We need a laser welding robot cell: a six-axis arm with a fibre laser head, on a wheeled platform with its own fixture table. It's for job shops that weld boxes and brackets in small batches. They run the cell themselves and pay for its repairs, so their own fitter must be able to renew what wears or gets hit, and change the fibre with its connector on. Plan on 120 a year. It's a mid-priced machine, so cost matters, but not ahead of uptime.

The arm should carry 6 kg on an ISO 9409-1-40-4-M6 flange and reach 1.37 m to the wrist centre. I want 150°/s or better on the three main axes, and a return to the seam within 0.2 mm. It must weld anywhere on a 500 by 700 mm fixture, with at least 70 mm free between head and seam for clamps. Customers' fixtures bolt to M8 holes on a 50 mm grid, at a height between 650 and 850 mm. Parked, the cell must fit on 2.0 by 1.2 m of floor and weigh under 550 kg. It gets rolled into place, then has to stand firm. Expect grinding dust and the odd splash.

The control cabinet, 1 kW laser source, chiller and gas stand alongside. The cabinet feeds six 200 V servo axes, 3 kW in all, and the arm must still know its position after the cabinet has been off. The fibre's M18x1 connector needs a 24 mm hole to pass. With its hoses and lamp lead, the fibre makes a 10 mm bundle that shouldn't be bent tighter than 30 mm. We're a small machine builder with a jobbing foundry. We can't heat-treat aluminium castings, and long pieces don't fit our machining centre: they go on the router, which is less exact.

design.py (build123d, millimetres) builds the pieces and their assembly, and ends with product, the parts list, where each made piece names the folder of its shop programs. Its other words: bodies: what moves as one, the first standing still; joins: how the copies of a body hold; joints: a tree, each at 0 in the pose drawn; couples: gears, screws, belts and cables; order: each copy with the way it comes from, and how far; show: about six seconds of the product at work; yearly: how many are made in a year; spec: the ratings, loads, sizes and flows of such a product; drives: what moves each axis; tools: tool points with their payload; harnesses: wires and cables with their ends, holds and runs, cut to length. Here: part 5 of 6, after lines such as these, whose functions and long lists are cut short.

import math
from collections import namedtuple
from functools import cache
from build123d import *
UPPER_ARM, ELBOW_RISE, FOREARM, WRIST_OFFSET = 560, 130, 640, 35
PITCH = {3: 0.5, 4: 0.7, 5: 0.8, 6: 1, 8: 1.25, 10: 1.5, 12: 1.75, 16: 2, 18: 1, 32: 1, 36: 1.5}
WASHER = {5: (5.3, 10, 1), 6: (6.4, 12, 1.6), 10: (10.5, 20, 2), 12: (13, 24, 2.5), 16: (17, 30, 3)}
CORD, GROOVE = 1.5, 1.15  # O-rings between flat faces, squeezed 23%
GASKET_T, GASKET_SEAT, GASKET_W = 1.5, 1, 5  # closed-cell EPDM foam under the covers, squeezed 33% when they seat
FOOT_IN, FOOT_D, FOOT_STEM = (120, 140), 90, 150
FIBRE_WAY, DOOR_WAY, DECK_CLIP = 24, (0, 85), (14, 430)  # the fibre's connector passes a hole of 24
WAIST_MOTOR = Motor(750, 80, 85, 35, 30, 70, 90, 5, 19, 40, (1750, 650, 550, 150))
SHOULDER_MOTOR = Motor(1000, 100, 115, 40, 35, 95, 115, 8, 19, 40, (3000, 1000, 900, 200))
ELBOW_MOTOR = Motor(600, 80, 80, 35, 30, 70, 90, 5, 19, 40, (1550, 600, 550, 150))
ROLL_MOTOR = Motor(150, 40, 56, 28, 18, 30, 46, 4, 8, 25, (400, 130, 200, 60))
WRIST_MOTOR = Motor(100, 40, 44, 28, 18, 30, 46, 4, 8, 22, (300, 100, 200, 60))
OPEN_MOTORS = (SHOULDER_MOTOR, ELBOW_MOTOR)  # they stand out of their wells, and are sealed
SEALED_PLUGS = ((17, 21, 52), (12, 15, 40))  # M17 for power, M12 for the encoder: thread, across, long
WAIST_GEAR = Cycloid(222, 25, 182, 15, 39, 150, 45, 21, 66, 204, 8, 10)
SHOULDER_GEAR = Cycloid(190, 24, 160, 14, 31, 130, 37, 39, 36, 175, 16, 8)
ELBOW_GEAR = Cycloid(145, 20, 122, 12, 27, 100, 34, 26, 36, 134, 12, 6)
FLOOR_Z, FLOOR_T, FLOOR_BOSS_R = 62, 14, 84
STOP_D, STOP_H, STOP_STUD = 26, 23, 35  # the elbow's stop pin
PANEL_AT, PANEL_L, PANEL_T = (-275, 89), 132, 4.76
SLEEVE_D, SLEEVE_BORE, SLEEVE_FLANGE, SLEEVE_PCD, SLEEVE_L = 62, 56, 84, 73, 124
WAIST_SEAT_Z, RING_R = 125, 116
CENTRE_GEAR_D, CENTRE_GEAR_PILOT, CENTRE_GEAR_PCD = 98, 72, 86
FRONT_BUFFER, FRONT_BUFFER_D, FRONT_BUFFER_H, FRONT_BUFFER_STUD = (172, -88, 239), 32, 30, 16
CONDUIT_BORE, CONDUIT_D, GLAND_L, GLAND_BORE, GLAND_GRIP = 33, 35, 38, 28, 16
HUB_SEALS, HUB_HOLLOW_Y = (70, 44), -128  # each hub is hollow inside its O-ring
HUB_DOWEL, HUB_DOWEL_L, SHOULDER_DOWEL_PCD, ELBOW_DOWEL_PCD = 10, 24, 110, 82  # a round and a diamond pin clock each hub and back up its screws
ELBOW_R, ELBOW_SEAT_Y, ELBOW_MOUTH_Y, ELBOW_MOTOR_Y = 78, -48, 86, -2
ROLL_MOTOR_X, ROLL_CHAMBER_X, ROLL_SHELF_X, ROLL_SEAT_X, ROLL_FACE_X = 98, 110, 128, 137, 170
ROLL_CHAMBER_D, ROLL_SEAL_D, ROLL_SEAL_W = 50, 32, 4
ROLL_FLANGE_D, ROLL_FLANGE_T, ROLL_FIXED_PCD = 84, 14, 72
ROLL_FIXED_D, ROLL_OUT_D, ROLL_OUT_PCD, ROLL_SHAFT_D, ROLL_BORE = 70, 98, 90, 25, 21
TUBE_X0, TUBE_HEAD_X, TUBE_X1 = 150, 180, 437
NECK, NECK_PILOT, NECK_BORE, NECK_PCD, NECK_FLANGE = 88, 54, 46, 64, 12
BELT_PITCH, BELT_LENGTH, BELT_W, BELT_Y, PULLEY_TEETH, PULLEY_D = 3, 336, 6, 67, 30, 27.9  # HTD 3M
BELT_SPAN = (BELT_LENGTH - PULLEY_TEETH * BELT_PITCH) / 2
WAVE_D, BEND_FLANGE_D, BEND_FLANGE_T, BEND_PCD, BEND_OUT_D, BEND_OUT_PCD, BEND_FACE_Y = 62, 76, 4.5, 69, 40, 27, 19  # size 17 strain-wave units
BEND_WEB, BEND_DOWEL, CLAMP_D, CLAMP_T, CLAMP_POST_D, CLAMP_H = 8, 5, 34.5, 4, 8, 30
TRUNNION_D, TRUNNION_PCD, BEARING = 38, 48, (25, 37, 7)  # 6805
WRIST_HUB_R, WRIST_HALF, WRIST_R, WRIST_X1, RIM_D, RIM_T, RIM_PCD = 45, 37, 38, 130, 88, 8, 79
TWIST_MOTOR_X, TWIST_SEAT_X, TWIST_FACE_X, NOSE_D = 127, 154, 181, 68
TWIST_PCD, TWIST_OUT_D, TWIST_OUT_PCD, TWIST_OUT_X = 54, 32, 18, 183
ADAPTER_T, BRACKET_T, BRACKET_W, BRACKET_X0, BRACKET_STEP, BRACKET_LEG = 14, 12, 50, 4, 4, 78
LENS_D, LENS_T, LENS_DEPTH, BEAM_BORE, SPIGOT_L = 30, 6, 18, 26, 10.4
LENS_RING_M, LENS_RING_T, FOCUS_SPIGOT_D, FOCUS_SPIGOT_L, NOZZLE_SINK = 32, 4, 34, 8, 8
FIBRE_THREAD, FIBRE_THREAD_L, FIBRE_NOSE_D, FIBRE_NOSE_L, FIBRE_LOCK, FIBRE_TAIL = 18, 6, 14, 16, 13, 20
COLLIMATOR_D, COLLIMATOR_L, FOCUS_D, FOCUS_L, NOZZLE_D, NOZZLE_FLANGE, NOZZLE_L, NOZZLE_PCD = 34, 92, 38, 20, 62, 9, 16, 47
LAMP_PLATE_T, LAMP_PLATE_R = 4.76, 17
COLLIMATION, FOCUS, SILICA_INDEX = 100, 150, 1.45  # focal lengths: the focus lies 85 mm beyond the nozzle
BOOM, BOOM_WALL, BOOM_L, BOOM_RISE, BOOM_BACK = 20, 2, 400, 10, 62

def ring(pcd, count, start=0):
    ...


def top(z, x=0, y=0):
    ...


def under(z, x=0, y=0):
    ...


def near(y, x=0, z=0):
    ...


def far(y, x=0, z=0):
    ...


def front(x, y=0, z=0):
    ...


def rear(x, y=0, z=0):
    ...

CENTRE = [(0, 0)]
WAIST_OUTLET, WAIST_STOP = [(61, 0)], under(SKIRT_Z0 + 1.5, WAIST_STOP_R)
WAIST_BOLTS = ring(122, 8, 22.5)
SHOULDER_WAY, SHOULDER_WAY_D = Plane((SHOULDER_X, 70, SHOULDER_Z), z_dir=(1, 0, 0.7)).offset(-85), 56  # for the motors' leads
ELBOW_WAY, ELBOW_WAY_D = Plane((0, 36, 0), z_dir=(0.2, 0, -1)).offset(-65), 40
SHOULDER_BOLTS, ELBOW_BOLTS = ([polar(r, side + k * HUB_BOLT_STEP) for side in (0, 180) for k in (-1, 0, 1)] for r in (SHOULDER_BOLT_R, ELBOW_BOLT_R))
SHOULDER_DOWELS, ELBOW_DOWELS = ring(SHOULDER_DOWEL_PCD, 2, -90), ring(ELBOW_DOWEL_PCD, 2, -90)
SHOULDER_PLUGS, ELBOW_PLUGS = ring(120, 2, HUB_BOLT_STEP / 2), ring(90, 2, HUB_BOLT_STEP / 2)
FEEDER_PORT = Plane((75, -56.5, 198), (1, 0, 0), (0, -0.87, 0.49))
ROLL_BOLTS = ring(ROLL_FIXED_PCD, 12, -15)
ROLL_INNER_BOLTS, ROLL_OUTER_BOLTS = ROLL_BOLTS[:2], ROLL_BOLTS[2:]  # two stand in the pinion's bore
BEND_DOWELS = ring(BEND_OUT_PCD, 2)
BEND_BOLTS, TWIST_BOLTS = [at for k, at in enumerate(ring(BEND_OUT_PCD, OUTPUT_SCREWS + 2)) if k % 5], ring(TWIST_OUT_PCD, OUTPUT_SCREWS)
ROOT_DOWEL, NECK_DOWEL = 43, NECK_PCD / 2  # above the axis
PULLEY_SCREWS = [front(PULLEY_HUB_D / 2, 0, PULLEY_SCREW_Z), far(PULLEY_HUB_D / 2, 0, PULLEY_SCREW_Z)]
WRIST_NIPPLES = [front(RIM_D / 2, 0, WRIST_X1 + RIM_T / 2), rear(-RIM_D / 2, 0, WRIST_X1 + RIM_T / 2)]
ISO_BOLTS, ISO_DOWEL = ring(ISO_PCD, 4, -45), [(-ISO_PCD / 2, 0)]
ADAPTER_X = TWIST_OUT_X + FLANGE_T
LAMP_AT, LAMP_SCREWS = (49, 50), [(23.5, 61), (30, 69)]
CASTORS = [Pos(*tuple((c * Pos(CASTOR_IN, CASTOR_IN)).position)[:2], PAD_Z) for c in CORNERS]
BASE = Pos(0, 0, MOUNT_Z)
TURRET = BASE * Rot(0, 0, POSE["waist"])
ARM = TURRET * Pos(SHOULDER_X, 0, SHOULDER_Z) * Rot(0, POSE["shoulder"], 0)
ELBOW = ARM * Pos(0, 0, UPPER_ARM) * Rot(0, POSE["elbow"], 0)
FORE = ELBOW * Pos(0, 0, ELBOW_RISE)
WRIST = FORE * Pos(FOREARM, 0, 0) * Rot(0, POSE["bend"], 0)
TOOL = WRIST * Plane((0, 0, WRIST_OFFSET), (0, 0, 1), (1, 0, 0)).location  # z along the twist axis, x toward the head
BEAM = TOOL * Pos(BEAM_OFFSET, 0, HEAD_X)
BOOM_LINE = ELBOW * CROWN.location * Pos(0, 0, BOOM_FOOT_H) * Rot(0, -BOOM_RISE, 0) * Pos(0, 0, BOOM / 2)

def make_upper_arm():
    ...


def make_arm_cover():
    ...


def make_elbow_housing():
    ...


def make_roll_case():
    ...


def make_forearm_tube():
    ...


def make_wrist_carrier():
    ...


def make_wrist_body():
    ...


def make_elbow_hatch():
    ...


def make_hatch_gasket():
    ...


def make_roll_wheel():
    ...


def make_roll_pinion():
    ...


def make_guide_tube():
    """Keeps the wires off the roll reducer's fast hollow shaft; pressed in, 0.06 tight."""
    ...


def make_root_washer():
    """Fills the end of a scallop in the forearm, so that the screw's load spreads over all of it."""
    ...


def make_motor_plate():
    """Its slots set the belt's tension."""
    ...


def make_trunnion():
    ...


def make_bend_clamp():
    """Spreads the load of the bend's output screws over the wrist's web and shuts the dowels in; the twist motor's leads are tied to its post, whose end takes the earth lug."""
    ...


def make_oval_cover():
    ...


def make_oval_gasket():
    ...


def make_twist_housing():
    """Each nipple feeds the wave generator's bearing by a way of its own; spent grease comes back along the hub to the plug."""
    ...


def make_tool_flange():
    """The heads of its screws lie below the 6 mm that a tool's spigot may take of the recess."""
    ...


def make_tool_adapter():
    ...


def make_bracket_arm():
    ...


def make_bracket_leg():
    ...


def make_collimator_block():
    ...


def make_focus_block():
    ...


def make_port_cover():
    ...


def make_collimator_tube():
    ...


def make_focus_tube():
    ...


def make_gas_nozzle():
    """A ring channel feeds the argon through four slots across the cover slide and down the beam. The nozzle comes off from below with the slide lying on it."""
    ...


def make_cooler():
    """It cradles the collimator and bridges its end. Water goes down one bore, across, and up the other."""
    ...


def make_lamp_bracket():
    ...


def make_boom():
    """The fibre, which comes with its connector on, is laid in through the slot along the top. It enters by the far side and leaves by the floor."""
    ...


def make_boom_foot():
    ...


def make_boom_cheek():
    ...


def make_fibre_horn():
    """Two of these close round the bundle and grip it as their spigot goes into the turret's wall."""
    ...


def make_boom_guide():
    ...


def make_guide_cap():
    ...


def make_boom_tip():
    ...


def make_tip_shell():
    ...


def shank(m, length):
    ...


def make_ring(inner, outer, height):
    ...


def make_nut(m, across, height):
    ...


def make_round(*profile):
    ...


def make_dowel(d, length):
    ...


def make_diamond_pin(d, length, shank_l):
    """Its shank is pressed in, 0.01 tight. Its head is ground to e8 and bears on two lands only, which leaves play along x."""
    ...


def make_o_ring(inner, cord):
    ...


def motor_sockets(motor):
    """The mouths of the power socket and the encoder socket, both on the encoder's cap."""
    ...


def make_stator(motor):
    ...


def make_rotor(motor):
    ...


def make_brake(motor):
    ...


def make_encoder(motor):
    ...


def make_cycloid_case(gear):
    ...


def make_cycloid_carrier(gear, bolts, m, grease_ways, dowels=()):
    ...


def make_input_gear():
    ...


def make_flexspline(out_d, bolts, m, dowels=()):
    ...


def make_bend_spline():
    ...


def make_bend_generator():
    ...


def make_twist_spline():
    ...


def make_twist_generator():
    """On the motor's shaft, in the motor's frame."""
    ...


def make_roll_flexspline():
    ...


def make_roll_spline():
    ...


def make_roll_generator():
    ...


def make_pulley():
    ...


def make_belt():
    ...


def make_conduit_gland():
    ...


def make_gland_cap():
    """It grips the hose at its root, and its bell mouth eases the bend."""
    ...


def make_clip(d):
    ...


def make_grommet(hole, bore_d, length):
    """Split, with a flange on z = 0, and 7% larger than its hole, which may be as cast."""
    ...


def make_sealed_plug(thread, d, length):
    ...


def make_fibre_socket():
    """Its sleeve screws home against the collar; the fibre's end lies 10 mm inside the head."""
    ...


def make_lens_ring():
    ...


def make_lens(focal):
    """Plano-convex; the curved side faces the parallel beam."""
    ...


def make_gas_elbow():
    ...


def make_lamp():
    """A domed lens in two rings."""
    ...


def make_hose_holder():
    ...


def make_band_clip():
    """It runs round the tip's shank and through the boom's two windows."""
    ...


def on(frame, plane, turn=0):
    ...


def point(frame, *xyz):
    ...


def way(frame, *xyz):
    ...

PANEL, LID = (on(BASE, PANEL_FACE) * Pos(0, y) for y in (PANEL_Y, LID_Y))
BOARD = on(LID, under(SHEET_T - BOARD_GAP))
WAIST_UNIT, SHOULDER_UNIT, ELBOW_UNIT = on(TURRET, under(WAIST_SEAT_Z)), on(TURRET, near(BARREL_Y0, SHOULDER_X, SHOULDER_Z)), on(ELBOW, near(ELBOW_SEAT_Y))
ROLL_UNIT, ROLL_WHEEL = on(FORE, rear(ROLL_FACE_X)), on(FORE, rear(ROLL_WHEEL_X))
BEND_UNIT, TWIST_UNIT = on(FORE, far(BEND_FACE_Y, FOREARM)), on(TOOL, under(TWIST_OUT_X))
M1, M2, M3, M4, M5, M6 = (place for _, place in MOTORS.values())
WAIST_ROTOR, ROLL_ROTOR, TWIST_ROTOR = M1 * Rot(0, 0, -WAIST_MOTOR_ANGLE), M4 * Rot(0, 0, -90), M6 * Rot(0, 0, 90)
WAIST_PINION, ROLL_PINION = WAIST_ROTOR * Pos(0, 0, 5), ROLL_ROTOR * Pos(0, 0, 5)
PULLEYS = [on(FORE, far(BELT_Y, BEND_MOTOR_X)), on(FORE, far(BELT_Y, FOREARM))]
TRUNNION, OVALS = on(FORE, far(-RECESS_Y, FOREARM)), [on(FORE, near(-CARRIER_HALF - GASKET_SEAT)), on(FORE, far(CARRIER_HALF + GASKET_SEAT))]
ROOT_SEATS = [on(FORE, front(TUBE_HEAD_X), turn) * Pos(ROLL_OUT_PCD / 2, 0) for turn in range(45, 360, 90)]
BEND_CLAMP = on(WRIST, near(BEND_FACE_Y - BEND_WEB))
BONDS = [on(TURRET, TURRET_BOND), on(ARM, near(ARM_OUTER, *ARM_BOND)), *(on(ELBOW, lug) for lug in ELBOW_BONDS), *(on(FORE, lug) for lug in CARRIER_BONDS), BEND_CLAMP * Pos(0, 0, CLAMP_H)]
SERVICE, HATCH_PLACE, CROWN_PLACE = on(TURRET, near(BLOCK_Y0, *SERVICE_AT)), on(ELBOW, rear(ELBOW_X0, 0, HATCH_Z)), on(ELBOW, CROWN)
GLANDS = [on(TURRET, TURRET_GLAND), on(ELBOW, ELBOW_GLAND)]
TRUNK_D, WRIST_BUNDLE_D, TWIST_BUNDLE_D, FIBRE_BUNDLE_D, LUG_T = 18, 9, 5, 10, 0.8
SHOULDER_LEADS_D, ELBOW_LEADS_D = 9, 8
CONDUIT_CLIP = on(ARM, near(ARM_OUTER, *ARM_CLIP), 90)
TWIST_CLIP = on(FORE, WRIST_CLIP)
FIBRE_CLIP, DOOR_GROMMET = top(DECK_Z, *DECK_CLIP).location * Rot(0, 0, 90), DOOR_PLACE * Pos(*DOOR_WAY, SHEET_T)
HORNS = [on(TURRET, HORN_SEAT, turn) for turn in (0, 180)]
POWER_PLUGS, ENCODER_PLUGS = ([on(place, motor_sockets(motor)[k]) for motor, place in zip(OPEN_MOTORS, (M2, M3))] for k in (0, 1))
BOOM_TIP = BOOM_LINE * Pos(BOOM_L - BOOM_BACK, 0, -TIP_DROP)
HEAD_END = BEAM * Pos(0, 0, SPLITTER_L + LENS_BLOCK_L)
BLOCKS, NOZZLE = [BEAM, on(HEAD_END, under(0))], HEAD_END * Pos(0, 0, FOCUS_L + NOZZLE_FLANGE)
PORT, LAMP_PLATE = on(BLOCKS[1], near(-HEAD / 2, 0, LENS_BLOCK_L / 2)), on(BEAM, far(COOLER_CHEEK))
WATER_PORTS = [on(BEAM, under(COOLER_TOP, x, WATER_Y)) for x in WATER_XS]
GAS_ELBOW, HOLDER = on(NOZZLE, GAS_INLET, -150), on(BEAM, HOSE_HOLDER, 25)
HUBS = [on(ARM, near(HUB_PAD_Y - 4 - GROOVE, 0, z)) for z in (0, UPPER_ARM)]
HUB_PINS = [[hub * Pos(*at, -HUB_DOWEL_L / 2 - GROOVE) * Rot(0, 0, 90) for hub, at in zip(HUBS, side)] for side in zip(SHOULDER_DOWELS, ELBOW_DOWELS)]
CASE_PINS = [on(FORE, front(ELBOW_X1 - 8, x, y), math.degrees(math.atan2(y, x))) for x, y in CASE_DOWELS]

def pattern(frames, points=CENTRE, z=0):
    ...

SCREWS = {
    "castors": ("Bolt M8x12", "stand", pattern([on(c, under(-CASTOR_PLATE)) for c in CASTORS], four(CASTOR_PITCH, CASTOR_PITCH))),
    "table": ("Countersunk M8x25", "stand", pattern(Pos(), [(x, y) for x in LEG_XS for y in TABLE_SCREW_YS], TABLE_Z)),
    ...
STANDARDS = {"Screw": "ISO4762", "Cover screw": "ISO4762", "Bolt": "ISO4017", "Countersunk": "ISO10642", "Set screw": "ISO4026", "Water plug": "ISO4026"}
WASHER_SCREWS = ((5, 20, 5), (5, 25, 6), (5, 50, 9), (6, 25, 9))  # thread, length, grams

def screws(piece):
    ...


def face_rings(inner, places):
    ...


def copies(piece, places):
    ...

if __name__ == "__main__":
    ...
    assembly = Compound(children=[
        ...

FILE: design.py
        *copies(make_sealed_plug(*SEALED_PLUGS[0]), POWER_PLUGS),  # Motor plug
        *copies(make_sealed_plug(*SEALED_PLUGS[1]), ENCODER_PLUGS),  # Encoder plug
        on(TURRET, SHOULDER_WAY) * make_grommet(SHOULDER_WAY_D, SHOULDER_LEADS_D, 14),  # Shoulder grommet-1
        on(ELBOW, ELBOW_WAY) * make_grommet(ELBOW_WAY_D, ELBOW_LEADS_D, 10),  # Elbow grommet-1
        *copies(make_dowel(HUB_DOWEL, HUB_DOWEL_L), HUB_PINS[0]),  # Hub dowel
        *copies(make_diamond_pin(HUB_DOWEL, HUB_DOWEL_L, HUB_DOWEL_L / 2), HUB_PINS[1]),  # Hub diamond pin
        *copies(make_ring(*WASHER[12]), pattern(SCREWS["shoulder hub"][2], z=-WASHER[12][2])),  # Shoulder washer
        *copies(make_ring(*WASHER[10]), pattern(SCREWS["elbow hub"][2], z=-WASHER[10][2])),  # Elbow washer
        ARM * make_upper_arm(),  # Upper arm-1
        ARM * make_arm_cover(),  # Arm cover-1
        CONDUIT_CLIP * make_clip(CONDUIT_D),  # Conduit clip-1
        *copies(make_conduit_gland(), GLANDS),  # Conduit gland
        *copies(make_gland_cap(), GLANDS),  # Gland cap
        on(ARM, near(ELBOW_SEAT_Y, 0, UPPER_ARM)) * make_cycloid_carrier(ELBOW_GEAR, ELBOW_BOLTS, 10, ELBOW_PLUGS, ELBOW_DOWELS),  # Elbow reducer carrier-1
        ELBOW_UNIT * make_cycloid_case(ELBOW_GEAR),  # Elbow reducer case-1
        ELBOW_UNIT * Pos(0, 0, -5) * make_o_ring(ELBOW_GEAR.pilot - 4, 2),  # Elbow O ring-1
        M3 * make_input_gear(),  # Elbow input gear-1
        M3 * make_stator(ELBOW_MOTOR),  # Elbow stator-1
        M3 * make_rotor(ELBOW_MOTOR),  # Elbow rotor-1
        M3 * make_brake(ELBOW_MOTOR),  # Elbow brake-1

        M3 * make_encoder(ELBOW_MOTOR),  # Elbow encoder-1
        ELBOW * make_elbow_housing(),  # Elbow housing-1
        HATCH_PLACE * make_elbow_hatch(),  # Elbow hatch-1
        HATCH_PLACE * Pos(0, 0, -GASKET_SEAT) * make_hatch_gasket(),  # Hatch gasket-1
        on(ELBOW, FEEDER_PORT) * make_round((0, 2.5), (10, 2), (12.5, 0), (9.3, 0), (9.3, -7), (8, -8), (6.5, -8), (6.5, 0), (0, 0)),  # Blanking plug-1
        FORE * make_roll_case(),  # Roll case-1
        ROLL_UNIT * make_roll_spline(),  # Roll circular spline-1
        ROLL_UNIT * make_roll_flexspline(),  # Roll flexspline-1
        ROLL_UNIT * make_roll_generator(),  # Roll wave generator-1
        ROLL_WHEEL * make_roll_wheel(),  # Roll wheel-1
        ROLL_PINION * make_roll_pinion(),  # Roll pinion-1
        on(FORE, front(ROLL_MOTOR_X)) * make_guide_tube(),  # Guide tube-1
        on(FORE, rear(ROLL_CHAMBER_X)) * make_round((ROLL_SEAL_D / 2, 0), (ROLL_SEAL_D / 2, ROLL_SEAL_W), (13.3, ROLL_SEAL_W), (ROLL_SHAFT_D / 2 - 0.01, 1.5), (13.2, 1), (14.2, 3), (15, 3), (15, 0)),  # Roll seal-1
        on(FORE, rear(ROLL_FACE_X + 5, 0, ROOT_DOWEL), 90) * make_diamond_pin(4, 10, 5),  # Root diamond pin-1
        *copies(make_dowel(4, 10), pattern([on(FORE, front(TUBE_X1, 0, NECK_DOWEL)), TOOL * Pos(0, RIM_PCD / 2, WRIST_X1)], z=-5)),  # Wrist dowel
        M4 * make_stator(ROLL_MOTOR),  # Roll stator-1
        ROLL_ROTOR * make_rotor(ROLL_MOTOR),  # Roll rotor-1
        M4 * make_brake(ROLL_MOTOR),  # Roll brake-1
        M4 * make_encoder(ROLL_MOTOR),  # Roll encoder-1
        FORE * make_forearm_tube(),  # Forearm tube-1
        FORE * make_wrist_carrier(),  # Wrist carrier-1
        on(FORE, front(TUBE_X1)) * make_round((8, -7), (25, -7), (25, -4), (NECK_BORE / 2, -4), (NECK_BORE / 2, NECK_FLANGE), (25, NECK_FLANGE), (25, 14), (20, 14), (18, 2), (WRIST_BUNDLE_D / 2, 2), (WRIST_BUNDLE_D / 2, -5)),  # Harness grommet-1
        *copies(make_oval_cover(), OVALS),  # Oval cover
        *copies(make_oval_gasket(), pattern(OVALS, z=-GASKET_SEAT)),  # Oval gasket
        M5 * make_motor_plate(),  # Motor plate-1
        *copies(make_stator(WRIST_MOTOR), (M5, M6)),  # Wrist stator
        *copies(make_rotor(WRIST_MOTOR), (M5, TWIST_ROTOR)),  # Wrist rotor
        *copies(make_brake(WRIST_MOTOR), (M5, M6)),  # Wrist brake
        *copies(make_encoder(WRIST_MOTOR), (M5, M6)),  # Wrist encoder
        *copies(make_pulley(), PULLEYS),  # Pulley
        on(FORE, far(BELT_Y, FOREARM - BELT_SPAN / 2)) * make_belt(),  # Belt-1
        BEND_UNIT * make_bend_spline(),  # Bend circular spline-1
        BEND_UNIT * make_bend_generator(),  # Bend wave generator-1
        on(WRIST, far(BEND_FACE_Y)) * make_flexspline(BEND_OUT_D, BEND_BOLTS, 4, BEND_DOWELS),  # Bend flexspline-1
        *copies(make_dowel(BEND_DOWEL, 14), pattern(on(WRIST, far(BEND_FACE_Y)), BEND_DOWELS, -7)),  # Bend dowel
        BEND_CLAMP * make_bend_clamp(),  # Bend clamp-1
        TRUNNION * make_trunnion(),  # Trunnion-1
        on(WRIST, far(1 - WRIST_HALF)) * make_ring(BEARING[0], 28.8, BEARING[2]),  # Bearing inner ring-1
        on(WRIST, far(1 - WRIST_HALF)) * make_ring(29, BEARING[1], BEARING[2]),  # Bearing outer ring-1
        TWIST_CLIP * make_clip(TWIST_BUNDLE_D),  # Wrist clip-1
        WRIST * make_wrist_body(),  # Wrist body-1
        *copies(make_round((0, 10), (2, 10), (3.2, 8), (2, 5.5), (2, 4), (3.5, 3.5), (3.5, 0), (2, 0), *shank(4, 5)), [on(TOOL, at) for at in WRIST_NIPPLES]),  # Grease nipple
        TOOL * make_twist_housing(),  # Twist housing-1
        TWIST_UNIT * make_twist_spline(),  # Twist circular spline-1
        TWIST_UNIT * make_flexspline(TWIST_OUT_D, TWIST_BOLTS, 3),  # Twist flexspline-1
        TWIST_ROTOR * make_twist_generator(),  # Twist wave generator-1
        TOOL * Pos(0, 0, TWIST_OUT_X) * make_tool_flange(),  # Tool flange-1
        TOOL * Pos(*ISO_DOWEL[0], ADAPTER_X - 6) * make_dowel(6, 12),  # Flange dowel-1
        CASE_PINS[0] * make_dowel(5, 14),  # Case dowel-1
        CASE_PINS[1] * make_diamond_pin(5, 14, 8),  # Case diamond pin-1
        TOOL * Pos(0, 0, ADAPTER_X) * make_tool_adapter(),  # Tool adapter-1
        TOOL * Pos(0, 0, ADAPTER_X + BRACKET_STEP) * make_bracket_arm(),  # Bracket arm-1
        BEAM * make_bracket_leg(),  # Bracket leg-1
        BLOCKS[0] * make_collimator_block(),  # Collimator block-1
        BLOCKS[1] * make_focus_block(),  # Focus block-1
        PORT * make_port_cover(),  # Port cover-1
        BEAM * make_collimator_tube(),  # Collimator tube-1
        HEAD_END * make_focus_tube(),  # Focus tube-1
        NOZZLE * make_gas_nozzle(),  # Gas nozzle-1
        on(BLOCKS[0], top(LENS_DEPTH - LENS_T)) * make_lens(COLLIMATION),  # Collimating lens-1
        on(BLOCKS[1], top(LENS_DEPTH + LENS_RING_T - LENS_T)) * make_lens(FOCUS),  # Focusing lens-1
        on(BLOCKS[1], top(SPIGOT_L)) * make_lens_ring(),  # Lens ring-1
        on(NOZZLE, under(0)) * make_round((0, 0), (LENS_D / 2 - 0.1, 0), (LENS_D / 2 - 0.1, 2), (0, 2)),  # Cover slide-1
        *copies(make_o_ring(BEAM_BORE, 2), pattern([BLOCKS[0], BLOCKS[1] * Pos(0, 0, LENS_RING_T)], z=SPIGOT_L + 0.8) + pattern(NOZZLE, z=-2.8)),  # Lens O ring
        on(BEAM, under(-COLLIMATOR_L)) * make_fibre_socket(),  # Fibre socket-1
        BEAM * make_cooler(),  # Cooler-1
        *copies(make_round((1.2, -4), (2.5, -4), (2.5, 0), (4.5, 0), (4.5, 12), (1.2, 12)), WATER_PORTS),  # Water fitting
        GAS_ELBOW * make_gas_elbow(),  # Gas fitting-1
        HOLDER * make_hose_holder(),  # Hose holder-1
        LAMP_PLATE * make_lamp_bracket(),  # Lamp bracket-1
        LAMP_PLATE * Pos(*LAMP_AT, LAMP_PLATE_T) * make_lamp(),  # Emission lamp-1
        LAMP_PLATE * Pos(*LAMP_AT, -3) * make_nut(12, 15, 3),  # Lamp nut-1
        CROWN_PLACE * make_boom_foot(),  # Boom foot-1
        *copies(make_boom_cheek(), [on(CROWN_PLACE, near(y)) for y in (-BOOM / 2, BOOM / 2 + PANEL_T)]),  # Boom cheek
        BOOM_LINE * make_boom(),  # Boom-1
        CROWN_PLACE * make_boom_guide(),  # Boom guide-1
        CROWN_PLACE * make_guide_cap(),  # Guide cap-1
        BOOM_TIP * make_boom_tip(),  # Boom tip-1
        BOOM_TIP * make_tip_shell(),  # Tip shell-1
        BOOM_TIP * make_band_clip(),  # Band clip-1
        FIBRE_CLIP * make_clip(FIBRE_BUNDLE_D),  # Fibre clip-1
        DOOR_GROMMET * make_grommet(FIBRE_WAY, FIBRE_BUNDLE_D, 8),  # Door grommet-1
        *copies(make_fibre_horn(), HORNS),  # Fibre horn
        *face_rings(4, pattern(HUBS[0], SHOULDER_PLUGS) + pattern(HUBS[1], ELBOW_PLUGS) + pattern(BASE, WAIST_OUTLET, WAIST_SEAT_Z - WAIST_GEAR.face)),  # Port O ring
        *face_rings(WRIST_MOTOR.pilot, [on(M6, under(0))]),  # Twist motor O ring
        *face_rings(ROLL_MOTOR.pilot, [on(M4, under(0))]),  # Roll motor O ring
        *face_rings(ROLL_CHAMBER_D, [on(FORE, front(ROLL_SEAT_X))]),  # Chamber O ring
        *face_rings(6, pattern(on(FORE, front(ROLL_SEAT_X)), ROLL_INNER_BOLTS)),  # Shelf O ring
        *face_rings(HUB_SEALS[1], [HUBS[1], on(TOOL, top(TWIST_SEAT_X))]),  # Hub O ring
        *face_rings(SLEEVE_D, [on(BASE, under(FLOOR_Z))]),  # Sleeve O ring
        *face_rings(WAIST_MOTOR.pilot, [on(BASE, top(WAIST_SEAT_Z - WAIST_GEAR.face)), on(M1, under(0)), on(M3, under(0)), HUBS[0]]),  # Face O ring
        *face_rings(SHOULDER_MOTOR.pilot, [on(M2, under(0))]),  # Shoulder motor O ring
        *copies(make_root_washer(), ROOT_SEATS),  # Root washer
        *screws("Washer screw M5x20"),  # Washer screw M5x20
        *screws("Washer screw M5x25"),  # Washer screw M5x25
        *screws("Washer screw M5x50"),  # Washer screw M5x50
        *screws("Washer screw M6x25"),  # Washer screw M6x25
        *screws("Bolt M6x8"),  # Bolt M6x8
        *screws("Bolt M8x12"),  # Bolt M8x12
        *screws("Bolt M10x16"),  # Bolt M10x16
        *screws("Bolt M10x25"),  # Bolt M10x25
        *screws("Bolt M16x45"),  # Bolt M16x45
        *screws("Countersunk M8x25"),  # Countersunk M8x25
        *screws("Cover screw M4x10"),  # Cover screw M4x10
        *screws("Cover screw M5x16"),  # Cover screw M5x16
        *screws("Screw M3x8"),  # Screw M3x8
        *screws("Screw M3x10"),  # Screw M3x10
        *screws("Screw M3x12"),  # Screw M3x12
        *screws("Screw M3x16"),  # Screw M3x16
        *screws("Screw M3x30"),  # Screw M3x30
        *screws("Screw M4x8"),  # Screw M4x8
        *screws("Screw M4x10"),  # Screw M4x10
        *screws("Screw M4x12"),  # Screw M4x12
        *screws("Screw M4x20"),  # Screw M4x20
        *screws("Screw M4x25"),  # Screw M4x25
        *screws("Screw M5x10"),  # Screw M5x10
        *screws("Screw M5x12"),  # Screw M5x12
        *screws("Screw M5x16"),  # Screw M5x16
        *screws("Screw M5x20"),  # Screw M5x20
        *screws("Screw M5x25"),  # Screw M5x25
        *screws("Screw M6x16"),  # Screw M6x16
        *screws("Screw M6x20"),  # Screw M6x20
        *screws("Screw M6x25"),  # Screw M6x25
        *screws("Screw M6x35"),  # Screw M6x35
        *screws("Screw M8x25"),  # Screw M8x25
        *screws("Screw M8x40"),  # Screw M8x40
        *screws("Screw M10x40"),  # Screw M10x40
        *screws("Screw M10x80"),  # Screw M10x80
        *screws("Screw M12x80"),  # Screw M12x80
        *screws("Set screw M4x6"),  # Set screw M4x6
        *screws("Set screw M5x5"),  # Set screw M5x5
        *screws("Set screw M6x6"),  # Set screw M6x6
        *screws("Set screw M8x16"),  # Set screw M8x16
        *screws("Set screw M12x12"),  # Set screw M12x12
        *screws("Water plug M5x5"),  # Water plug M5x5
    ])


# ---- Parts list
# The A356 links are used as cast, and are sized for its 85 MPa at yield: the shop can't treat them to T6
STEEL, IRON, CAST, ALLOY, GEAR_STEEL = "mild steel S235", "cast iron", "aluminium A356", "aluminium 6061-T6", "alloy steel 42CrMo4"
LIGHT, WHITE, GREY, BLACK = "#d3d7da paint", "#e6e5e1 paint", "#48454b paint", "#161414 paint"
MADE = [
    (STEEL, LIGHT, "Long rail, End rail, Cross rail, Table rail, Table leg, Deck, Shelf, Corner pad, Middle pad, End seat, Side seat"),
    (STEEL, BLACK, "Pedestal side, Pedestal back, Pedestal door, Pedestal end, Pedestal top, Service plate, Boom, Boom foot, Boom cheek"),
    (STEEL, "steel", "Table plate"),
    (STEEL, GREY, "Connector panel, Battery lid"),
    (STEEL, WHITE, "Elbow hatch"),
    (STEEL, "zinc steel", "Motor plate, Waist pointer"),
    (IRON, GREY, "Base, Turret"),
    (CAST, GREY, "Connector box, Hood"),
    (CAST, WHITE, "Upper arm, Arm cover, Elbow housing, Roll case, Forearm tube, Wrist carrier, Wrist body"),
    ("steel C45", "blackened steel", "Cable sleeve, Trunnion, Tool flange"),
    ("steel C45", "zinc steel", "Bend clamp"),
    ("structural steel S355", "zinc steel", "Waist stop, Root washer"),
    (GEAR_STEEL, "steel", "Waist wheel, Waist pinion, Roll wheel, Roll pinion"),
    (ALLOY, WHITE, "Twist housing"),
    (ALLOY, "aluminium", "Guide tube, Bracket arm, Bracket leg"),
    (ALLOY, "#f2f0ec anodised", "Cooler"),
    (ALLOY, "#17171a anodised", "Tool adapter, Collimator block, Focus block, Collimator tube, Focus tube"),
    ("aluminium 5052-H32", "#17171a anodised", "Port cover"),
    ("aluminium 5052-H32", "#aaa5a7 anodised", "Lamp bracket"),
    ("stainless steel 304", "stainless steel", "Gas nozzle"),
    ("ABS", WHITE, "Oval cover"),
    ("PA12", "black plastic", "Boom tip, Tip shell, Boom guide, Guide cap, Fibre horn"),
    ("foam", "#8a8a88 plastic", "Hood gasket, Panel gasket, Lid gasket, Hatch gasket, Oval gasket"),
    ("FR4", "#1f6b3a plastic", "Battery board"),
]


def bought(name, finish, material, grams, *threads):
    return {"bought": name, "finish": finish, "material": material, "grams": grams, "threads": sum(threads, [])}


def threads(plane, points, d, depth, male=False, pitch=None):
    return [{"male": male, "d": d, "pitch": pitch or PITCH[d], "from": point(plane.location, x, y, 0), "to": point(plane.location, x, y, -depth)} for x, y in points]


def stud(d, depth, z=0, pitch=None):
    return threads(top(z), CENTRE, d, depth, True, pitch)


def servo(name, motor):
    title = f"AC servo motor 200 V {motor.watts} W, 3000 rpm rated, {6500 if motor.size == 40 else 5000} at most, with shaft seal, 24 V brake and absolute encoder" + ", IP67, M17 and M12 sockets" * (motor in OPEN_MOTORS)
    looks = (("stator", "black paint", "steel"), ("rotor", "steel", "steel"), ("brake", "dark grey paint", "steel"), ("encoder", "black plastic", "PBT-GF30"))
    sockets = [threads(socket, CENTRE, plug[0], 11, pitch=1) for socket, plug in zip(motor_sockets(motor), SEALED_PLUGS) if motor in OPEN_MOTORS]
    return {f"{name} {part}": bought(title, finish, material, grams, *sockets * (part == "encoder")) for (part, finish, material), grams in zip(looks, motor.grams)}


def reducer(title, case="steel", **parts):
    return {name.replace("_", " "): bought(title, case if name.endswith("case") else "steel", "steel", *data) for name, data in parts.items()}


PIECES = {
    **{name: {"folder": name.lower().replace(" ", "_"), "material": material, "finish": finish} for material, finish, names in MADE for name in names.split(", ")},
    **{name: {"bought": STANDARDS[name.split(" M")[0]] + name[name.index(" M"):], "finish": WHITE if name.startswith("Cover") else "zinc steel"} for name, _, _ in SCREWS.values() if name.split(" M")[0] in STANDARDS},
    **servo("Waist", WAIST_MOTOR), **servo("Shoulder", SHOULDER_MOTOR), **servo("Elbow", ELBOW_MOTOR), **servo("Roll", ROLL_MOTOR), **servo("Wrist", WRIST_MOTOR),
    **reducer("hollow cycloidal reducer size 50C, 490 N m, 31.5:1, with main bearings and seal",
              Waist_reducer_case=[5600], Waist_reducer_carrier=[7600, threads(top(WAIST_GEAR.face), WAIST_BOLTS, 10, 26)], Waist_centre_gear=[1000, threads(top(0), ring(CENTRE_GEAR_PCD, 6), 5, 14)]),
    **reducer("cycloidal reducer size 40E, 412 N m, 140:1, with main bearings and seal", GREY,
              Shoulder_reducer_case=[3300], Shoulder_reducer_carrier=[6000, threads(top(SHOULDER_GEAR.face), SHOULDER_BOLTS, 12, 26)], Shoulder_input_gear=[260, threads(rear(-17, 0, 13), CENTRE, 5, 7.5)]),
    **reducer("cycloidal reducer size 20E, 167 N m, 121:1, with main bearings and seal", WHITE,
              Elbow_reducer_case=[1700], Elbow_reducer_carrier=[3000, threads(top(ELBOW_GEAR.face), ELBOW_BOLTS, 10, 26)], Elbow_input_gear=[260, threads(rear(-17, 0, 13), CENTRE, 5, 7.5)]),
    **reducer("hollow strain wave reducer size 20, 25 N m, 50:1, sealed, with mounting flange and crossed-roller bearing",
              Roll_circular_spline=[680, threads(top(ROLL_FACE_X - ROLL_SEAT_X), ROLL_BOLTS, 5, ROLL_FLANGE_T - 2)], Roll_flexspline=[600, threads(under(0), ring(ROLL_OUT_PCD, 4, 45), 5, 14)], Roll_wave_generator=[280]),
    **reducer("strain wave reducer size 17, 24 N m, 100:1, sealed, with input shaft and crossed-roller bearing",
              Bend_circular_spline=[480], Bend_flexspline=[130, threads(under(0), BEND_BOLTS, 4, 10)], Bend_wave_generator=[90]),
    **reducer("flat strain wave reducer size 17, 11 N m, 50:1, with crossed-roller bearing and output seal",
              Twist_circular_spline=[300], Twist_flexspline=[90, threads(under(0), TWIST_BOLTS, 3, 10)], Twist_wave_generator=[90, threads(front(10, 0, 15), CENTRE, 4, 6.5)]),
    "Bearing inner ring": {"bought": "BEARING 6805"}, "Bearing outer ring": {"bought": "BEARING 6805"},
    "Lock nut": {"bought": "ISO4032 M16"}, "Anchor washer": {"bought": "ISO7089 M16"}, "Standoff": {"bought": "STANDOFF M3x8"},
    "Base dowel": {"bought": "ISO2338 10x24"}, "Case dowel": {"bought": "ISO2338 5x14"}, "Flange dowel": {"bought": "ISO2338 6x12"},
    "Hub dowel": {"bought": f"ISO2338 {HUB_DOWEL}x{HUB_DOWEL_L}"}, "Wrist dowel": {"bought": "ISO2338 4x10"}, "Bend dowel": {"bought": "ISO2338 5x14"}, "Service nut": {"bought": "ISO4032 M10", "finish": "zinc steel"},
    **{f"Washer screw M{m}x{length}": bought(f"socket cap screw M{m}x{length}, class 10.9, with captive plain washer, ISO 10644", "zinc steel", "steel", grams, stud(m, length - 2, -2)) for m, length, grams in WASHER_SCREWS},
    # The hubs' screws are tightened to 25 and 18 kN on washers of 300 HV, 82 MPa on the casting, and painted over
    **{name: {"bought": standard, "finish": WHITE} for name, standard in
       (("Screw M12x80", "ISO4762 M12x80"), ("Screw M10x80", "ISO4762 M10x80"), ("Shoulder washer", "ISO7089 M12"), ("Elbow washer", "ISO7089 M10"))},
    **{f"{name} O ring": {"bought": f"ORING {gear.pilot - 4}x2"} for name, gear in (("Waist", WAIST_GEAR), ("Shoulder", SHOULDER_GEAR), ("Elbow", ELBOW_GEAR))},
    **{f"{name} O ring": {"bought": f"ORING {inner}x{CORD}"} for name, inner in
       (("Port", 4), ("Twist motor", WRIST_MOTOR.pilot), ("Roll motor", ROLL_MOTOR.pilot), ("Chamber", ROLL_CHAMBER_D), ("Shelf", 6),
        ("Hub", 44), ("Sleeve", SLEEVE_D), ("Face", WAIST_MOTOR.pilot), ("Shoulder motor", SHOULDER_MOTOR.pilot))},
    "Lens O ring": {"bought": f"ORING {BEAM_BORE}x2"},
    "Hub diamond pin": bought(f"diamond locating pin {HUB_DOWEL} e8 x {HUB_DOWEL_L}, hardened, with m6 shank", "steel", "steel", 12),
    "Case diamond pin": bought("diamond locating pin 5 e8 x 14, hardened, with m6 shank", "steel", "steel", 2),
    "Root diamond pin": bought("diamond locating pin 4 e8 x 10, hardened, with m6 shank", "steel", "steel", 1),
    "Key": bought("parallel key DIN 6885 A 6x6x22", "steel", "steel", 6),
    "Belt": bought("timing belt HTD 336-3M-6", "black rubber", "rubber CR", 6),
    "Sleeve seal": bought("shaft seal 62x80x8", "black rubber", "rubber NBR", 25),
    "Roll seal": bought("shaft seal 25x32x4", "black rubber", "rubber FKM", 2),
    "Pulley": bought("timing pulley HTD 30-3M-6, flanged, hub bored 8 H7 with two M4 holes", "aluminium", "aluminium", 18, *(threads(side, CENTRE, 4, 6.5) for side in PULLEY_SCREWS)),
    "Castor plate": bought("swivel castor 70 mm, 200 kg", "zinc steel", "steel", 280),
    "Castor fork": bought("swivel castor 70 mm, 200 kg", "zinc steel", "steel", 250),
    "Castor wheel": bought("swivel castor 70 mm, 200 kg", "black plastic", "PA6", 140),
    "Levelling foot": bought("bolt-down levelling foot 90 mm, M16x110, with anchor hole and rubber sole", "#6f6862 paint", "steel", 680, stud(16, 110, FOOT_STEM)),
    "Foot sole": bought("bolt-down levelling foot 90 mm, M16x110, with anchor hole and rubber sole", "black rubber", "rubber NBR", 20),
    "Lifting eye": bought("eye bolt DIN 580 M10", "zinc steel", "steel", 110, stud(10, 17)),  # 230 kg each: the pair lifts the arm, without its stand, under a spreader bar
    "Stop pin": bought(f"stop pin M16x{STOP_STUD}, class 10.9 core with a urethane jacket {STOP_D}x{STOP_H}", "#e6e5e1 plastic", "steel", 75, stud(16, STOP_STUD)),
    "Terminal": bought("cable terminal M10 with clamp screw", "zinc steel", "steel", 40, stud(10, 16)),
    "Motor plug": bought("M17 power plug, 5 poles and leading earth, 630 V 14 A, IP67, with cable clamp", "black plastic", "zinc", 45, stud(17, 9, pitch=1)),
    "Encoder plug": bought("M12 plug, 8 poles, screened, IP67, with cable clamp", "black plastic", "zinc", 20, stud(12, 9, pitch=1)),
    **{name: bought(f"split sealing grommet {d} mm", "black rubber", "rubber NBR", grams) for name, d, grams in
       (("Shoulder grommet", SHOULDER_WAY_D, 45), ("Elbow grommet", ELBOW_WAY_D, 18), ("Door grommet", FIBRE_WAY, 6))},
    "Sleeve bush": bought(f"push-in cable bush for a {SLEEVE_BORE} mm bore", "black plastic", "PA6", 6),
    "Fibre clip": bought(f"cushioned P-clip {FIBRE_BUNDLE_D} mm", "black rubber", "steel", FIBRE_BUNDLE_D),
    "Stop buffer": bought("urethane stop buffer 40x24 with M8 stud", "black rubber", "TPU", 45, stud(8, 10)),
    "Front buffer": bought("stop pin M12, class 10.9 core with a urethane jacket 32x30", "black rubber", "steel", 70, stud(12, FRONT_BUFFER_STUD)),
    "Main socket": bought("heavy-duty bulkhead housing size 10 B with 42-pin crimp insert, 250 V 10 A", "dark grey paint", "aluminium", 150),
    "Main plug": bought("heavy-duty hood size 10 B, side entry, with latches and 42-pin crimp insert", "#b5aeaa paint", "aluminium", 320),
    "Conduit gland": bought("hose fitting M36x1.5 for a 34 mm hose, with bell-mouthed cap", "zinc steel", "zinc", 110, stud(36, 11)),
    "Gland cap": bought("hose fitting M36x1.5 for a 34 mm hose, with bell-mouthed cap", "black plastic", "PA6", 20),
    **{name: bought(f"cushioned P-clip {d} mm", "zinc steel", "steel", d) for name, d in (("Trunk clip", TRUNK_D), ("Conduit clip", CONDUIT_D), ("Wrist clip", TWIST_BUNDLE_D))},
    "Harness grommet": bought("split strain-relief grommet 46 mm", "black rubber", "rubber NBR", 20),
    "Earth lock washer": bought("serrated lock washer DIN 6798 A 5.3", "zinc steel", "steel", 0.3),
    "Earth screw": {"bought": "ISO4762 M5x10", "finish": "zinc steel"},
    "Bond screw": bought("socket cap screw M4x8 with captive serrated lock washer, DIN 6900-4", "zinc steel", "steel", 1.9, stud(4, 7, -1)),
    "Blanking plug": bought("blanking plug for an 18 mm hole", "black rubber", "rubber NBR", 2),
    "Grease nipple": bought("grease nipple M4", "zinc steel", "steel", 3, stud(4, 5)),
    "Collimating lens": bought(f"fused silica lens 30 mm, f {COLLIMATION}, coated for 1080 nm", "clear", "glass", 10),
    "Focusing lens": bought(f"fused silica lens 30 mm, f {FOCUS}, coated for 1080 nm", "clear", "glass", 10),
    "Cover slide": bought("fused silica protective window 30x2", "clear", "glass", 3),
    "Fibre socket": bought("laser fibre connector, 1 kW, with M18x1 locking sleeve, seat contacts and break-detection loop", "stainless steel", "stainless steel", 40, stud(FIBRE_THREAD, FIBRE_THREAD_L)),
    "Lens ring": bought("lens retaining ring M32x1", "#17171a anodised", "aluminium", 3, stud(LENS_RING_M, LENS_RING_T, LENS_RING_T)),
    "Water fitting": bought("push-in fitting M5 for 4 mm hose", "nickel", "brass", 5, stud(5, 4)),
    "Water plug M5x5": {"bought": "ISO4026 M5x5", "finish": "stainless steel", "material": "stainless steel 316"},
    "Gas fitting": bought("push-in swivel elbow M5 for 4 mm hose", "nickel", "brass", 7, stud(5, 4)),
    "Hose holder": bought("hose holder 4 mm with M4 stud", "brass", "brass", 12, stud(4, 4.5)),
    "Emission lamp": bought("LED panel lamp M12, 24 V 0.5 W", "#c4bfc0 plastic", "PC", 10, stud(12, 18, pitch=1)),
    "Lamp nut": bought("panel nut M12x1", "nickel", "brass", 2, threads(top(3), CENTRE, 12, 3, pitch=1)),
    "Band clip": {**bought("band clamp 12 x 0.7 with buckle", "stainless steel", "stainless steel", 6), "flexible": True},
}


# ---- Names of copies, bodies and the order of assembly
def each(text):
    """Copies by name: "Hood, Key-2, Pulley*2" is Hood-1, Key-2, Pulley-1 and Pulley-2."""
    names = []
    for item in text.split(", "):
        name, _, count = item.partition("*")
        names += [item] if "-" in item else [f"{name}-{k + 1}" for k in range(int(count or 1))]
    return names


def screw_names(key):
    piece, _, places = SCREWS[key]
    before = sum(len(p) for name, _, p in list(SCREWS.values())[:list(SCREWS).index(key)] if name == piece)
    return [f"{piece}-{before + k + 1}" for k in range(len(places))]


def put(text, frame=Pos(), travel=80, toward=(0, 0, 1)):
    return {"put": [text] if text[0] == "@" else each(text), "from": way(frame, *toward), "travel": travel}


def screw_in(*keys, travel=0, singly=False, around=()):
    """Screws that face one way go in together. around: they come singly, sideways toward the nearest of these places, and then along their axis."""
    steps = []
    for key in keys:
        sides, length = {}, travel or int(SCREWS[key][0].split("x")[-1]) + 10
        for name, place in zip(screw_names(key), SCREWS[key][2]):
            if around:
                outward = min((place.position - middle.position for middle in around), key=abs)
                steps.append({"put": [name], "path": [way(place, 0, 0, length), point(Pos(outward), *outward)]})
            else:
                sides.setdefault((*way(place, 0, 0, 1), singly and name), []).append(name)
        steps += [{"put": names, "from": side[:3], "travel": length} for side, names in sides.items()]
    return steps


def bond_steps(*numbers, travel=20):
    return [put(f"Bond screw-{k}", BONDS[k - 1], travel) for k in numbers]


def group(name, *steps):
    return {"group": name, "steps": list(steps)}


def motor_parts(name, k=1):
    return ", ".join(f"{name} {part}-{k}" for part in ("stator", "brake", "encoder"))

def motor_step(name, k=1):
    return put(f"{motor_parts(name, k)}, {name} rotor-{k}")


X, Y, DOWN, BACK, NEAR = (1, 0, 0), (0, 1, 0), (0, 0, -1), (-1, 0, 0), (0, -1, 0)
BODIES = {
    "stand": "Base",
    "turret": f"Turret, Hood, Service plate, Terminal, Service nut, Lifting eye*2, Stop buffer, Front buffer, Waist stop, Sleeve seal, Trunk clip-2, Conduit gland-1, Gland cap-1, Waist reducer case, Waist O ring, Shoulder reducer case, Shoulder O ring, "
              f"Face O ring-2, Shoulder motor O ring, Motor plug-1, Encoder plug-1, Shoulder grommet, Hood gasket, Bond screw-1, Fibre horn*2, {motor_parts('Waist')}, {motor_parts('Shoulder')}",
    "upper arm": "Upper arm, Arm cover, Conduit clip, Shoulder reducer carrier, Elbow reducer carrier, Face O ring-4, Hub O ring-1, Port O ring*4, Hub dowel*2, Hub diamond pin*2, Shoulder washer*6, Elbow washer*6, "
                 "Stop pin, Bond screw-2",
    "elbow": "Elbow housing, Elbow hatch, Blanking plug, Elbow reducer case, Elbow O ring, Face O ring-3, Conduit gland-2, Gland cap-2, Roll case, Case dowel, Case diamond pin, Guide tube, Roll circular spline, "
             "Hatch gasket, Chamber O ring, Shelf O ring*2, Bond screw-3, Bond screw-4, "
             f"Boom, Boom foot, Boom cheek*2, Boom tip, Tip shell, Boom guide, Guide cap, Band clip, Roll seal, Roll motor O ring, Motor plug-2, Encoder plug-2, Elbow grommet, {motor_parts('Elbow')}, {motor_parts('Roll')}",
    "forearm": "Forearm tube, Root diamond pin, Wrist dowel, Wrist carrier, Harness grommet, Oval cover*2, Motor plate, Belt, Trunnion, Bearing inner ring, Wrist clip, Roll flexspline, Bend circular spline, "
               f"Oval gasket*2, Root washer*4, Bond screw-5, Bond screw-6, {motor_parts('Wrist')}",
    "wrist": "Wrist body, Wrist dowel-2, Grease nipple*2, Bearing outer ring, Bend flexspline, Twist housing, Twist motor O ring, Hub O ring-2, Twist circular spline, "
             f"Bend clamp, Bend dowel*2, Bond screw-7, {motor_parts('Wrist', 2)}",
    "tool": "Twist flexspline, Tool flange, Flange dowel, Tool adapter, Bracket arm, Bracket leg, Collimator block, Focus block, Port cover, Collimator tube, Focus tube, Gas nozzle, Collimating lens, "
            "Focusing lens, Lens ring, Cover slide, Lens O ring*3, Fibre socket, Cooler, Water fitting*2, Gas fitting, Hose holder, Lamp bracket, Emission lamp, Lamp nut",
    "waist input": "Waist centre gear, Waist wheel",
    "waist rotor": "Waist rotor, Waist pinion, Key-1",
    "shoulder rotor": "Shoulder rotor, Shoulder input gear, Key-2",
    "elbow rotor": "Elbow rotor, Elbow input gear, Key-3",
    "roll input": "Roll wave generator, Roll wheel",
    "roll rotor": "Roll rotor, Roll pinion",
    "bend input": "Bend wave generator, Pulley-2",
    "bend rotor": "Wrist rotor-1, Pulley-1",
    "twist rotor": "Wrist rotor-2, Twist wave generator",
    **{f"castor {part} {k}": f"Castor {part}-{k}" for k in range(1, 5) for part in ("fork", "wheel")},
}

# MAG fillet and flare welds
WELDS = [("Long rail*2", "End rail*2, Cross rail*4, Deck, Shelf"), ("Long rail-1", "Table leg-1, Table leg-3, Corner pad-1, Corner pad-3, Middle pad-1"),
         ("Long rail-2", "Table leg-2, Table leg-4, Corner pad-2, Corner pad-4, Middle pad-2"), ("Cross rail-5", "Table leg-1, Table leg-2, End seat-1"), ("Cross rail-6", "Table leg-3, Table leg-4, End seat-2"),
         ("Table rail-1", "Table leg-1, Table leg-3, Side seat-1"), ("Table rail-2", "Table leg-2, Table leg-4, Side seat-2"), ("Deck", "End rail-1, Cross rail*3"),
         ("Deck, Pedestal top", "Pedestal side, Pedestal back, Pedestal end*2"), ("Pedestal side, Pedestal back", "Pedestal end*2"), ("Boom cheek*2", "Boom, Boom foot")]
# The standoffs are self-clinching: the lid's metal flows into a groove behind their knurled ends
PRESSED = [("Base dowel*2", "Pedestal top"), ("Case dowel, Case diamond pin", "Elbow housing"), ("Flange dowel", "Tool flange"), ("Standoff*4", "Battery lid"), ("Sleeve seal", "Turret"),
           ("Guide tube", "Roll case"), ("Blanking plug", "Elbow housing"), ("Door grommet", "Pedestal door"), ("Bearing inner ring", "Trunnion"), ("Roll seal", "Roll case"),
           ("Hub dowel, Hub diamond pin", "Shoulder reducer carrier"), ("Hub dowel-2, Hub diamond pin-2", "Elbow reducer carrier"), ("Root diamond pin, Wrist dowel", "Forearm tube"), ("Wrist dowel-2", "Wrist body"),
           ("Bend dowel*2", "Wrist body"), ("Shoulder grommet", "Turret"), ("Elbow grommet", "Elbow housing"), ("Sleeve bush", "Cable sleeve")]
CLAMPED = [("Band clip", "Boom, Boom tip, Tip shell")]
LATCHED = [("Main plug-1", "Main socket-1"), ("Main plug-2", "Main socket-2")]

STAND_STEPS = [
    put("Long rail-1"), put("End rail*2, Cross rail*4"), put("Long rail-2"), put("Corner pad*4, Middle pad*2", toward=DOWN), put("Deck"), put("Table leg*4"), put("Shelf", travel=600),
    put("Cross rail-5, Cross rail-6"), put("Table rail*2"), put("End seat*2"), put("Side seat*2"),
    # The pedestal is welded as a box and milled, and only then welded to the deck, at its foot
    group("pedestal", put("Pedestal top"), put("Pedestal side, Pedestal back", toward=DOWN), put("Pedestal end*2", travel=330, toward=DOWN)), put("@pedestal"),
    put("Castor plate*4, Castor fork*4, Castor wheel*4", toward=DOWN), *screw_in("castors", travel=13, around=CASTORS), put("Lock nut*4", toward=DOWN), put("Levelling foot*4, Foot sole*4", toward=DOWN),
    put("Table plate"), *screw_in("table"), put("Base dowel*2"),
]
WAIST_STEPS = [
    put("Turret"), put("Sleeve seal, Waist stop", toward=DOWN), *screw_in("waist stop", travel=40),
    group("waist reducer", put("Waist reducer case, Waist reducer carrier, Waist centre gear"), put("Waist O ring"), put("Waist wheel"), *screw_in("waist wheel")),
    put("@waist reducer", toward=DOWN), *screw_in("waist case"), group("base", put("Base"), put("Face O ring-1, Port O ring-5")), put("@base", toward=DOWN), *screw_in("waist carrier", "waist outlet"),
    put("Waist pointer", toward=X), *screw_in("pointer"), put("Sleeve O ring", toward=DOWN),
    group("sleeve", put("Cable sleeve"), put("Sleeve bush")), put("@sleeve", travel=200, toward=DOWN), *screw_in("sleeve"), put("Connector box", toward=BACK), *screw_in("box", "waist plug"),
    put("Service plate", SERVICE), put("Service nut", SERVICE), *screw_in("service plate", "service post", "accessory"), put("Terminal", SERVICE), put("Stop buffer, Front buffer", travel=30),
    put("Conduit gland-1, Gland cap-1", GLANDS[0], 30),
]
ARM_STEPS = [
    group("shoulder reducer", put("Shoulder reducer case, Shoulder reducer carrier"), put("Shoulder O ring", TURRET, toward=Y), put("Hub dowel, Hub diamond pin", SHOULDER_UNIT)),
    put("@shoulder reducer", SHOULDER_UNIT), *screw_in("shoulder case", "turret plugs"), put("Shoulder motor O ring", TURRET, 150, Y),
    group("shoulder motor", motor_step("Shoulder"), put("Key-2", M2, 20, X), put("Shoulder input gear", M2), *screw_in("shoulder input")), put("@shoulder motor", TURRET, 200, Y), *screw_in("shoulder motor"),
    group("upper arm", put("Upper arm"), put("Face O ring-4, Hub O ring-1, Port O ring*4, Stop pin", TURRET, toward=Y)),
    put("@upper arm", SHOULDER_UNIT, 20), put("Shoulder washer*6", SHOULDER_UNIT, 20), *screw_in("shoulder hub"),
    group("elbow",
          put("Elbow housing"), put("Case dowel, Case diamond pin", FORE, toward=X), put("Conduit gland-2, Gland cap-2", GLANDS[1], 30), put("Face O ring-3", TURRET, 120, Y),
          group("elbow reducer", put("Elbow reducer case, Elbow reducer carrier"), put("Elbow O ring", TURRET, toward=Y), put("Hub dowel-2, Hub diamond pin-2", ELBOW_UNIT)), put("@elbow reducer", ELBOW_UNIT), *screw_in("elbow case"),
          group("elbow motor", motor_step("Elbow"), put("Key-3", M3, 20, X), put("Elbow input gear", M3), *screw_in("elbow input")), put("@elbow motor", TURRET, 180, Y), *screw_in("elbow motor", travel=160),
          group("roll drive",
                put("Roll circular spline, Roll flexspline, Roll wave generator"), put("Roll wheel", ROLL_UNIT), *screw_in("roll wheel"),
                group("gear case", put("Roll case"), put("Roll seal, Chamber O ring, Shelf O ring*2", FORE, toward=X)), put("@gear case", ROLL_UNIT),
                *screw_in("roll spline"), *screw_in("roll shelf", travel=60), *screw_in("roll plugs"), put("Guide tube, Roll motor O ring", ROLL_UNIT),
                group("roll motor", motor_step("Roll"), put("Roll pinion", M4), *screw_in("roll pinion")), put("@roll motor", ROLL_UNIT), *screw_in("roll motor")),
          put("@roll drive", FORE, 150, X), *screw_in("roll case")),
    put("@elbow", TURRET, 50, Y), put("Elbow washer*6", ELBOW_UNIT, 20), *screw_in("elbow hub", "grease plugs"),
]
# The arm's harness is threaded now; its clips, earth screws, grommets and plugs follow, and then the waist motor, which would hide the turret's clip
HARNESS_STEPS = [
    put("Trunk clip-1, Earth lock washer", toward=DOWN), put("Earth screw", toward=DOWN), {"put": ["Trunk clip-2"], "path": [[0, 0, 8], way(TURRET, 0, 50, 0), [0, 0, 120]]},
    put("Conduit clip", SHOULDER_UNIT), *screw_in("base clip", "turret clip", "conduit clip", "arm mouth"), *bond_steps(1, travel=120), *bond_steps(2, 3, travel=50),
    *({"put": each(name), "path": [way(place, 0, 0, depth), way(TURRET, 0, out, 0), way(place, 0, 0, -40)]} for name, place, depth, out in
      (("Shoulder grommet", on(TURRET, SHOULDER_WAY), 15, 88), ("Elbow grommet", on(ELBOW, ELBOW_WAY), 11, 72))),
    *({"put": [f"{plug} plug-{k}"], "path": [way(motor, 0, 0, 10), way(motor, 0, aside, 0), way(motor, 0, 0, -110)]} for k, motor in ((1, M2), (2, M3)) for plug, aside in (("Encoder", 39), ("Motor", 21.5))),
    put("Face O ring-2", travel=150),
    group("waist motor", motor_step("Waist"), put("Key-1", WAIST_ROTOR, 20, X), put("Waist pinion", M1), *screw_in("waist pinion")), put("@waist motor", travel=300), *screw_in("waist motor", travel=170),
]
WRIST_STEPS = [
    group("forearm", put("Forearm tube"), put("Root diamond pin", FORE, toward=BACK), put("Wrist dowel-1", FORE, toward=X)), put("@forearm", FORE, toward=X),
    *(put(f"Root washer-{k}", seat, 20, X) for k, seat in enumerate(ROOT_SEATS, 1)),
    *screw_in("forearm", travel=90, singly=True),
    put("Wrist carrier", FORE, toward=X), *screw_in("neck", travel=140), {"put": ["Harness grommet-1"], "path": [way(FORE, 66, 0, 0), way(FORE, 0, -90, 0)]},
    *screw_in("fork plugs"), *bond_steps(4, 5, travel=50),
    group("wrist", put("Wrist body"), put("Bend dowel*2", BEND_UNIT), put("Wrist dowel-2", TOOL)), put("@wrist", WRIST, 120, X),
    put("Bend circular spline, Bend flexspline, Bend wave generator", BEND_UNIT), put("Bend clamp", BEND_CLAMP), *screw_in("bend spline", "bend output", travel=90),
    group("bend motor", motor_step("Wrist"), put("Motor plate", M5), *screw_in("bend motor"), put("Pulley-1", M5), *screw_in("motor pulley")), put("@bend motor", M5, 120),
    put("Pulley-2", M5), *screw_in("bend pulley"), {"put": ["Belt-1"], "in_place": "wound"}, *screw_in("motor plate"),
    # The twist motor's leads are plugged to it on the bench, and drawn out through the bearing's seat as the drive goes in
    group("twist drive",
          motor_step("Wrist", 2), put("Twist motor O ring", M6), put("Twist housing", M6), put("Hub O ring-2", M6), *screw_in("twist motor"), put("Twist wave generator", M6), *screw_in("twist generator", travel=40), *screw_in("twist plug"),
          put("Twist circular spline, Twist flexspline", M6), *screw_in("twist spline"), group("flange", put("Tool flange"), put("Flange dowel", M6)), put("@flange", M6), *screw_in("flange")),
    put("@twist drive", M6, 120), *screw_in("twist housing"), put("Grease nipple-1", WRIST, 20), put("Grease nipple-2", WRIST, 20, DOWN), *bond_steps(7, travel=70),
    # They are earthed and tied through that opening, and the trunnion is slid over their free ends
    group("trunnion", put("Trunnion"), put("Bearing outer ring, Bearing inner ring", TRUNNION)), put("@trunnion", FORE, toward=NEAR), *screw_in("trunnion"),
    put("Wrist clip", FORE, toward=NEAR), *screw_in("twist clip"), *bond_steps(6, travel=70),
]
COVER_STEPS = [
    put("Panel gasket, Lid gasket", PANEL), put("Hood gasket", travel=130), put("Hatch gasket", HATCH_PLACE), put("Oval gasket-1", OVALS[0]), put("Oval gasket-2", OVALS[1]),
    group("panel", put("Connector panel"), put("Main socket*2", PANEL), *screw_in("sockets")), put("@panel", PANEL), *screw_in("panel"),
    group("battery", put("Battery lid"), put("Standoff*4", LID), put("Battery board", BOARD), *screw_in("board")), put("@battery", LID), *screw_in("lid"),
    put("Hood", travel=130), *screw_in("hood", singly=True), put("Lifting eye*2", travel=20),
    put("Arm cover", SHOULDER_UNIT), put("Elbow hatch", HATCH_PLACE), put("Blanking plug", on(ELBOW, FEEDER_PORT)), put("Oval cover-1", OVALS[0]), put("Oval cover-2", OVALS[1]), *screw_in("arm cover", "hatch", "near oval", "far oval"),
]
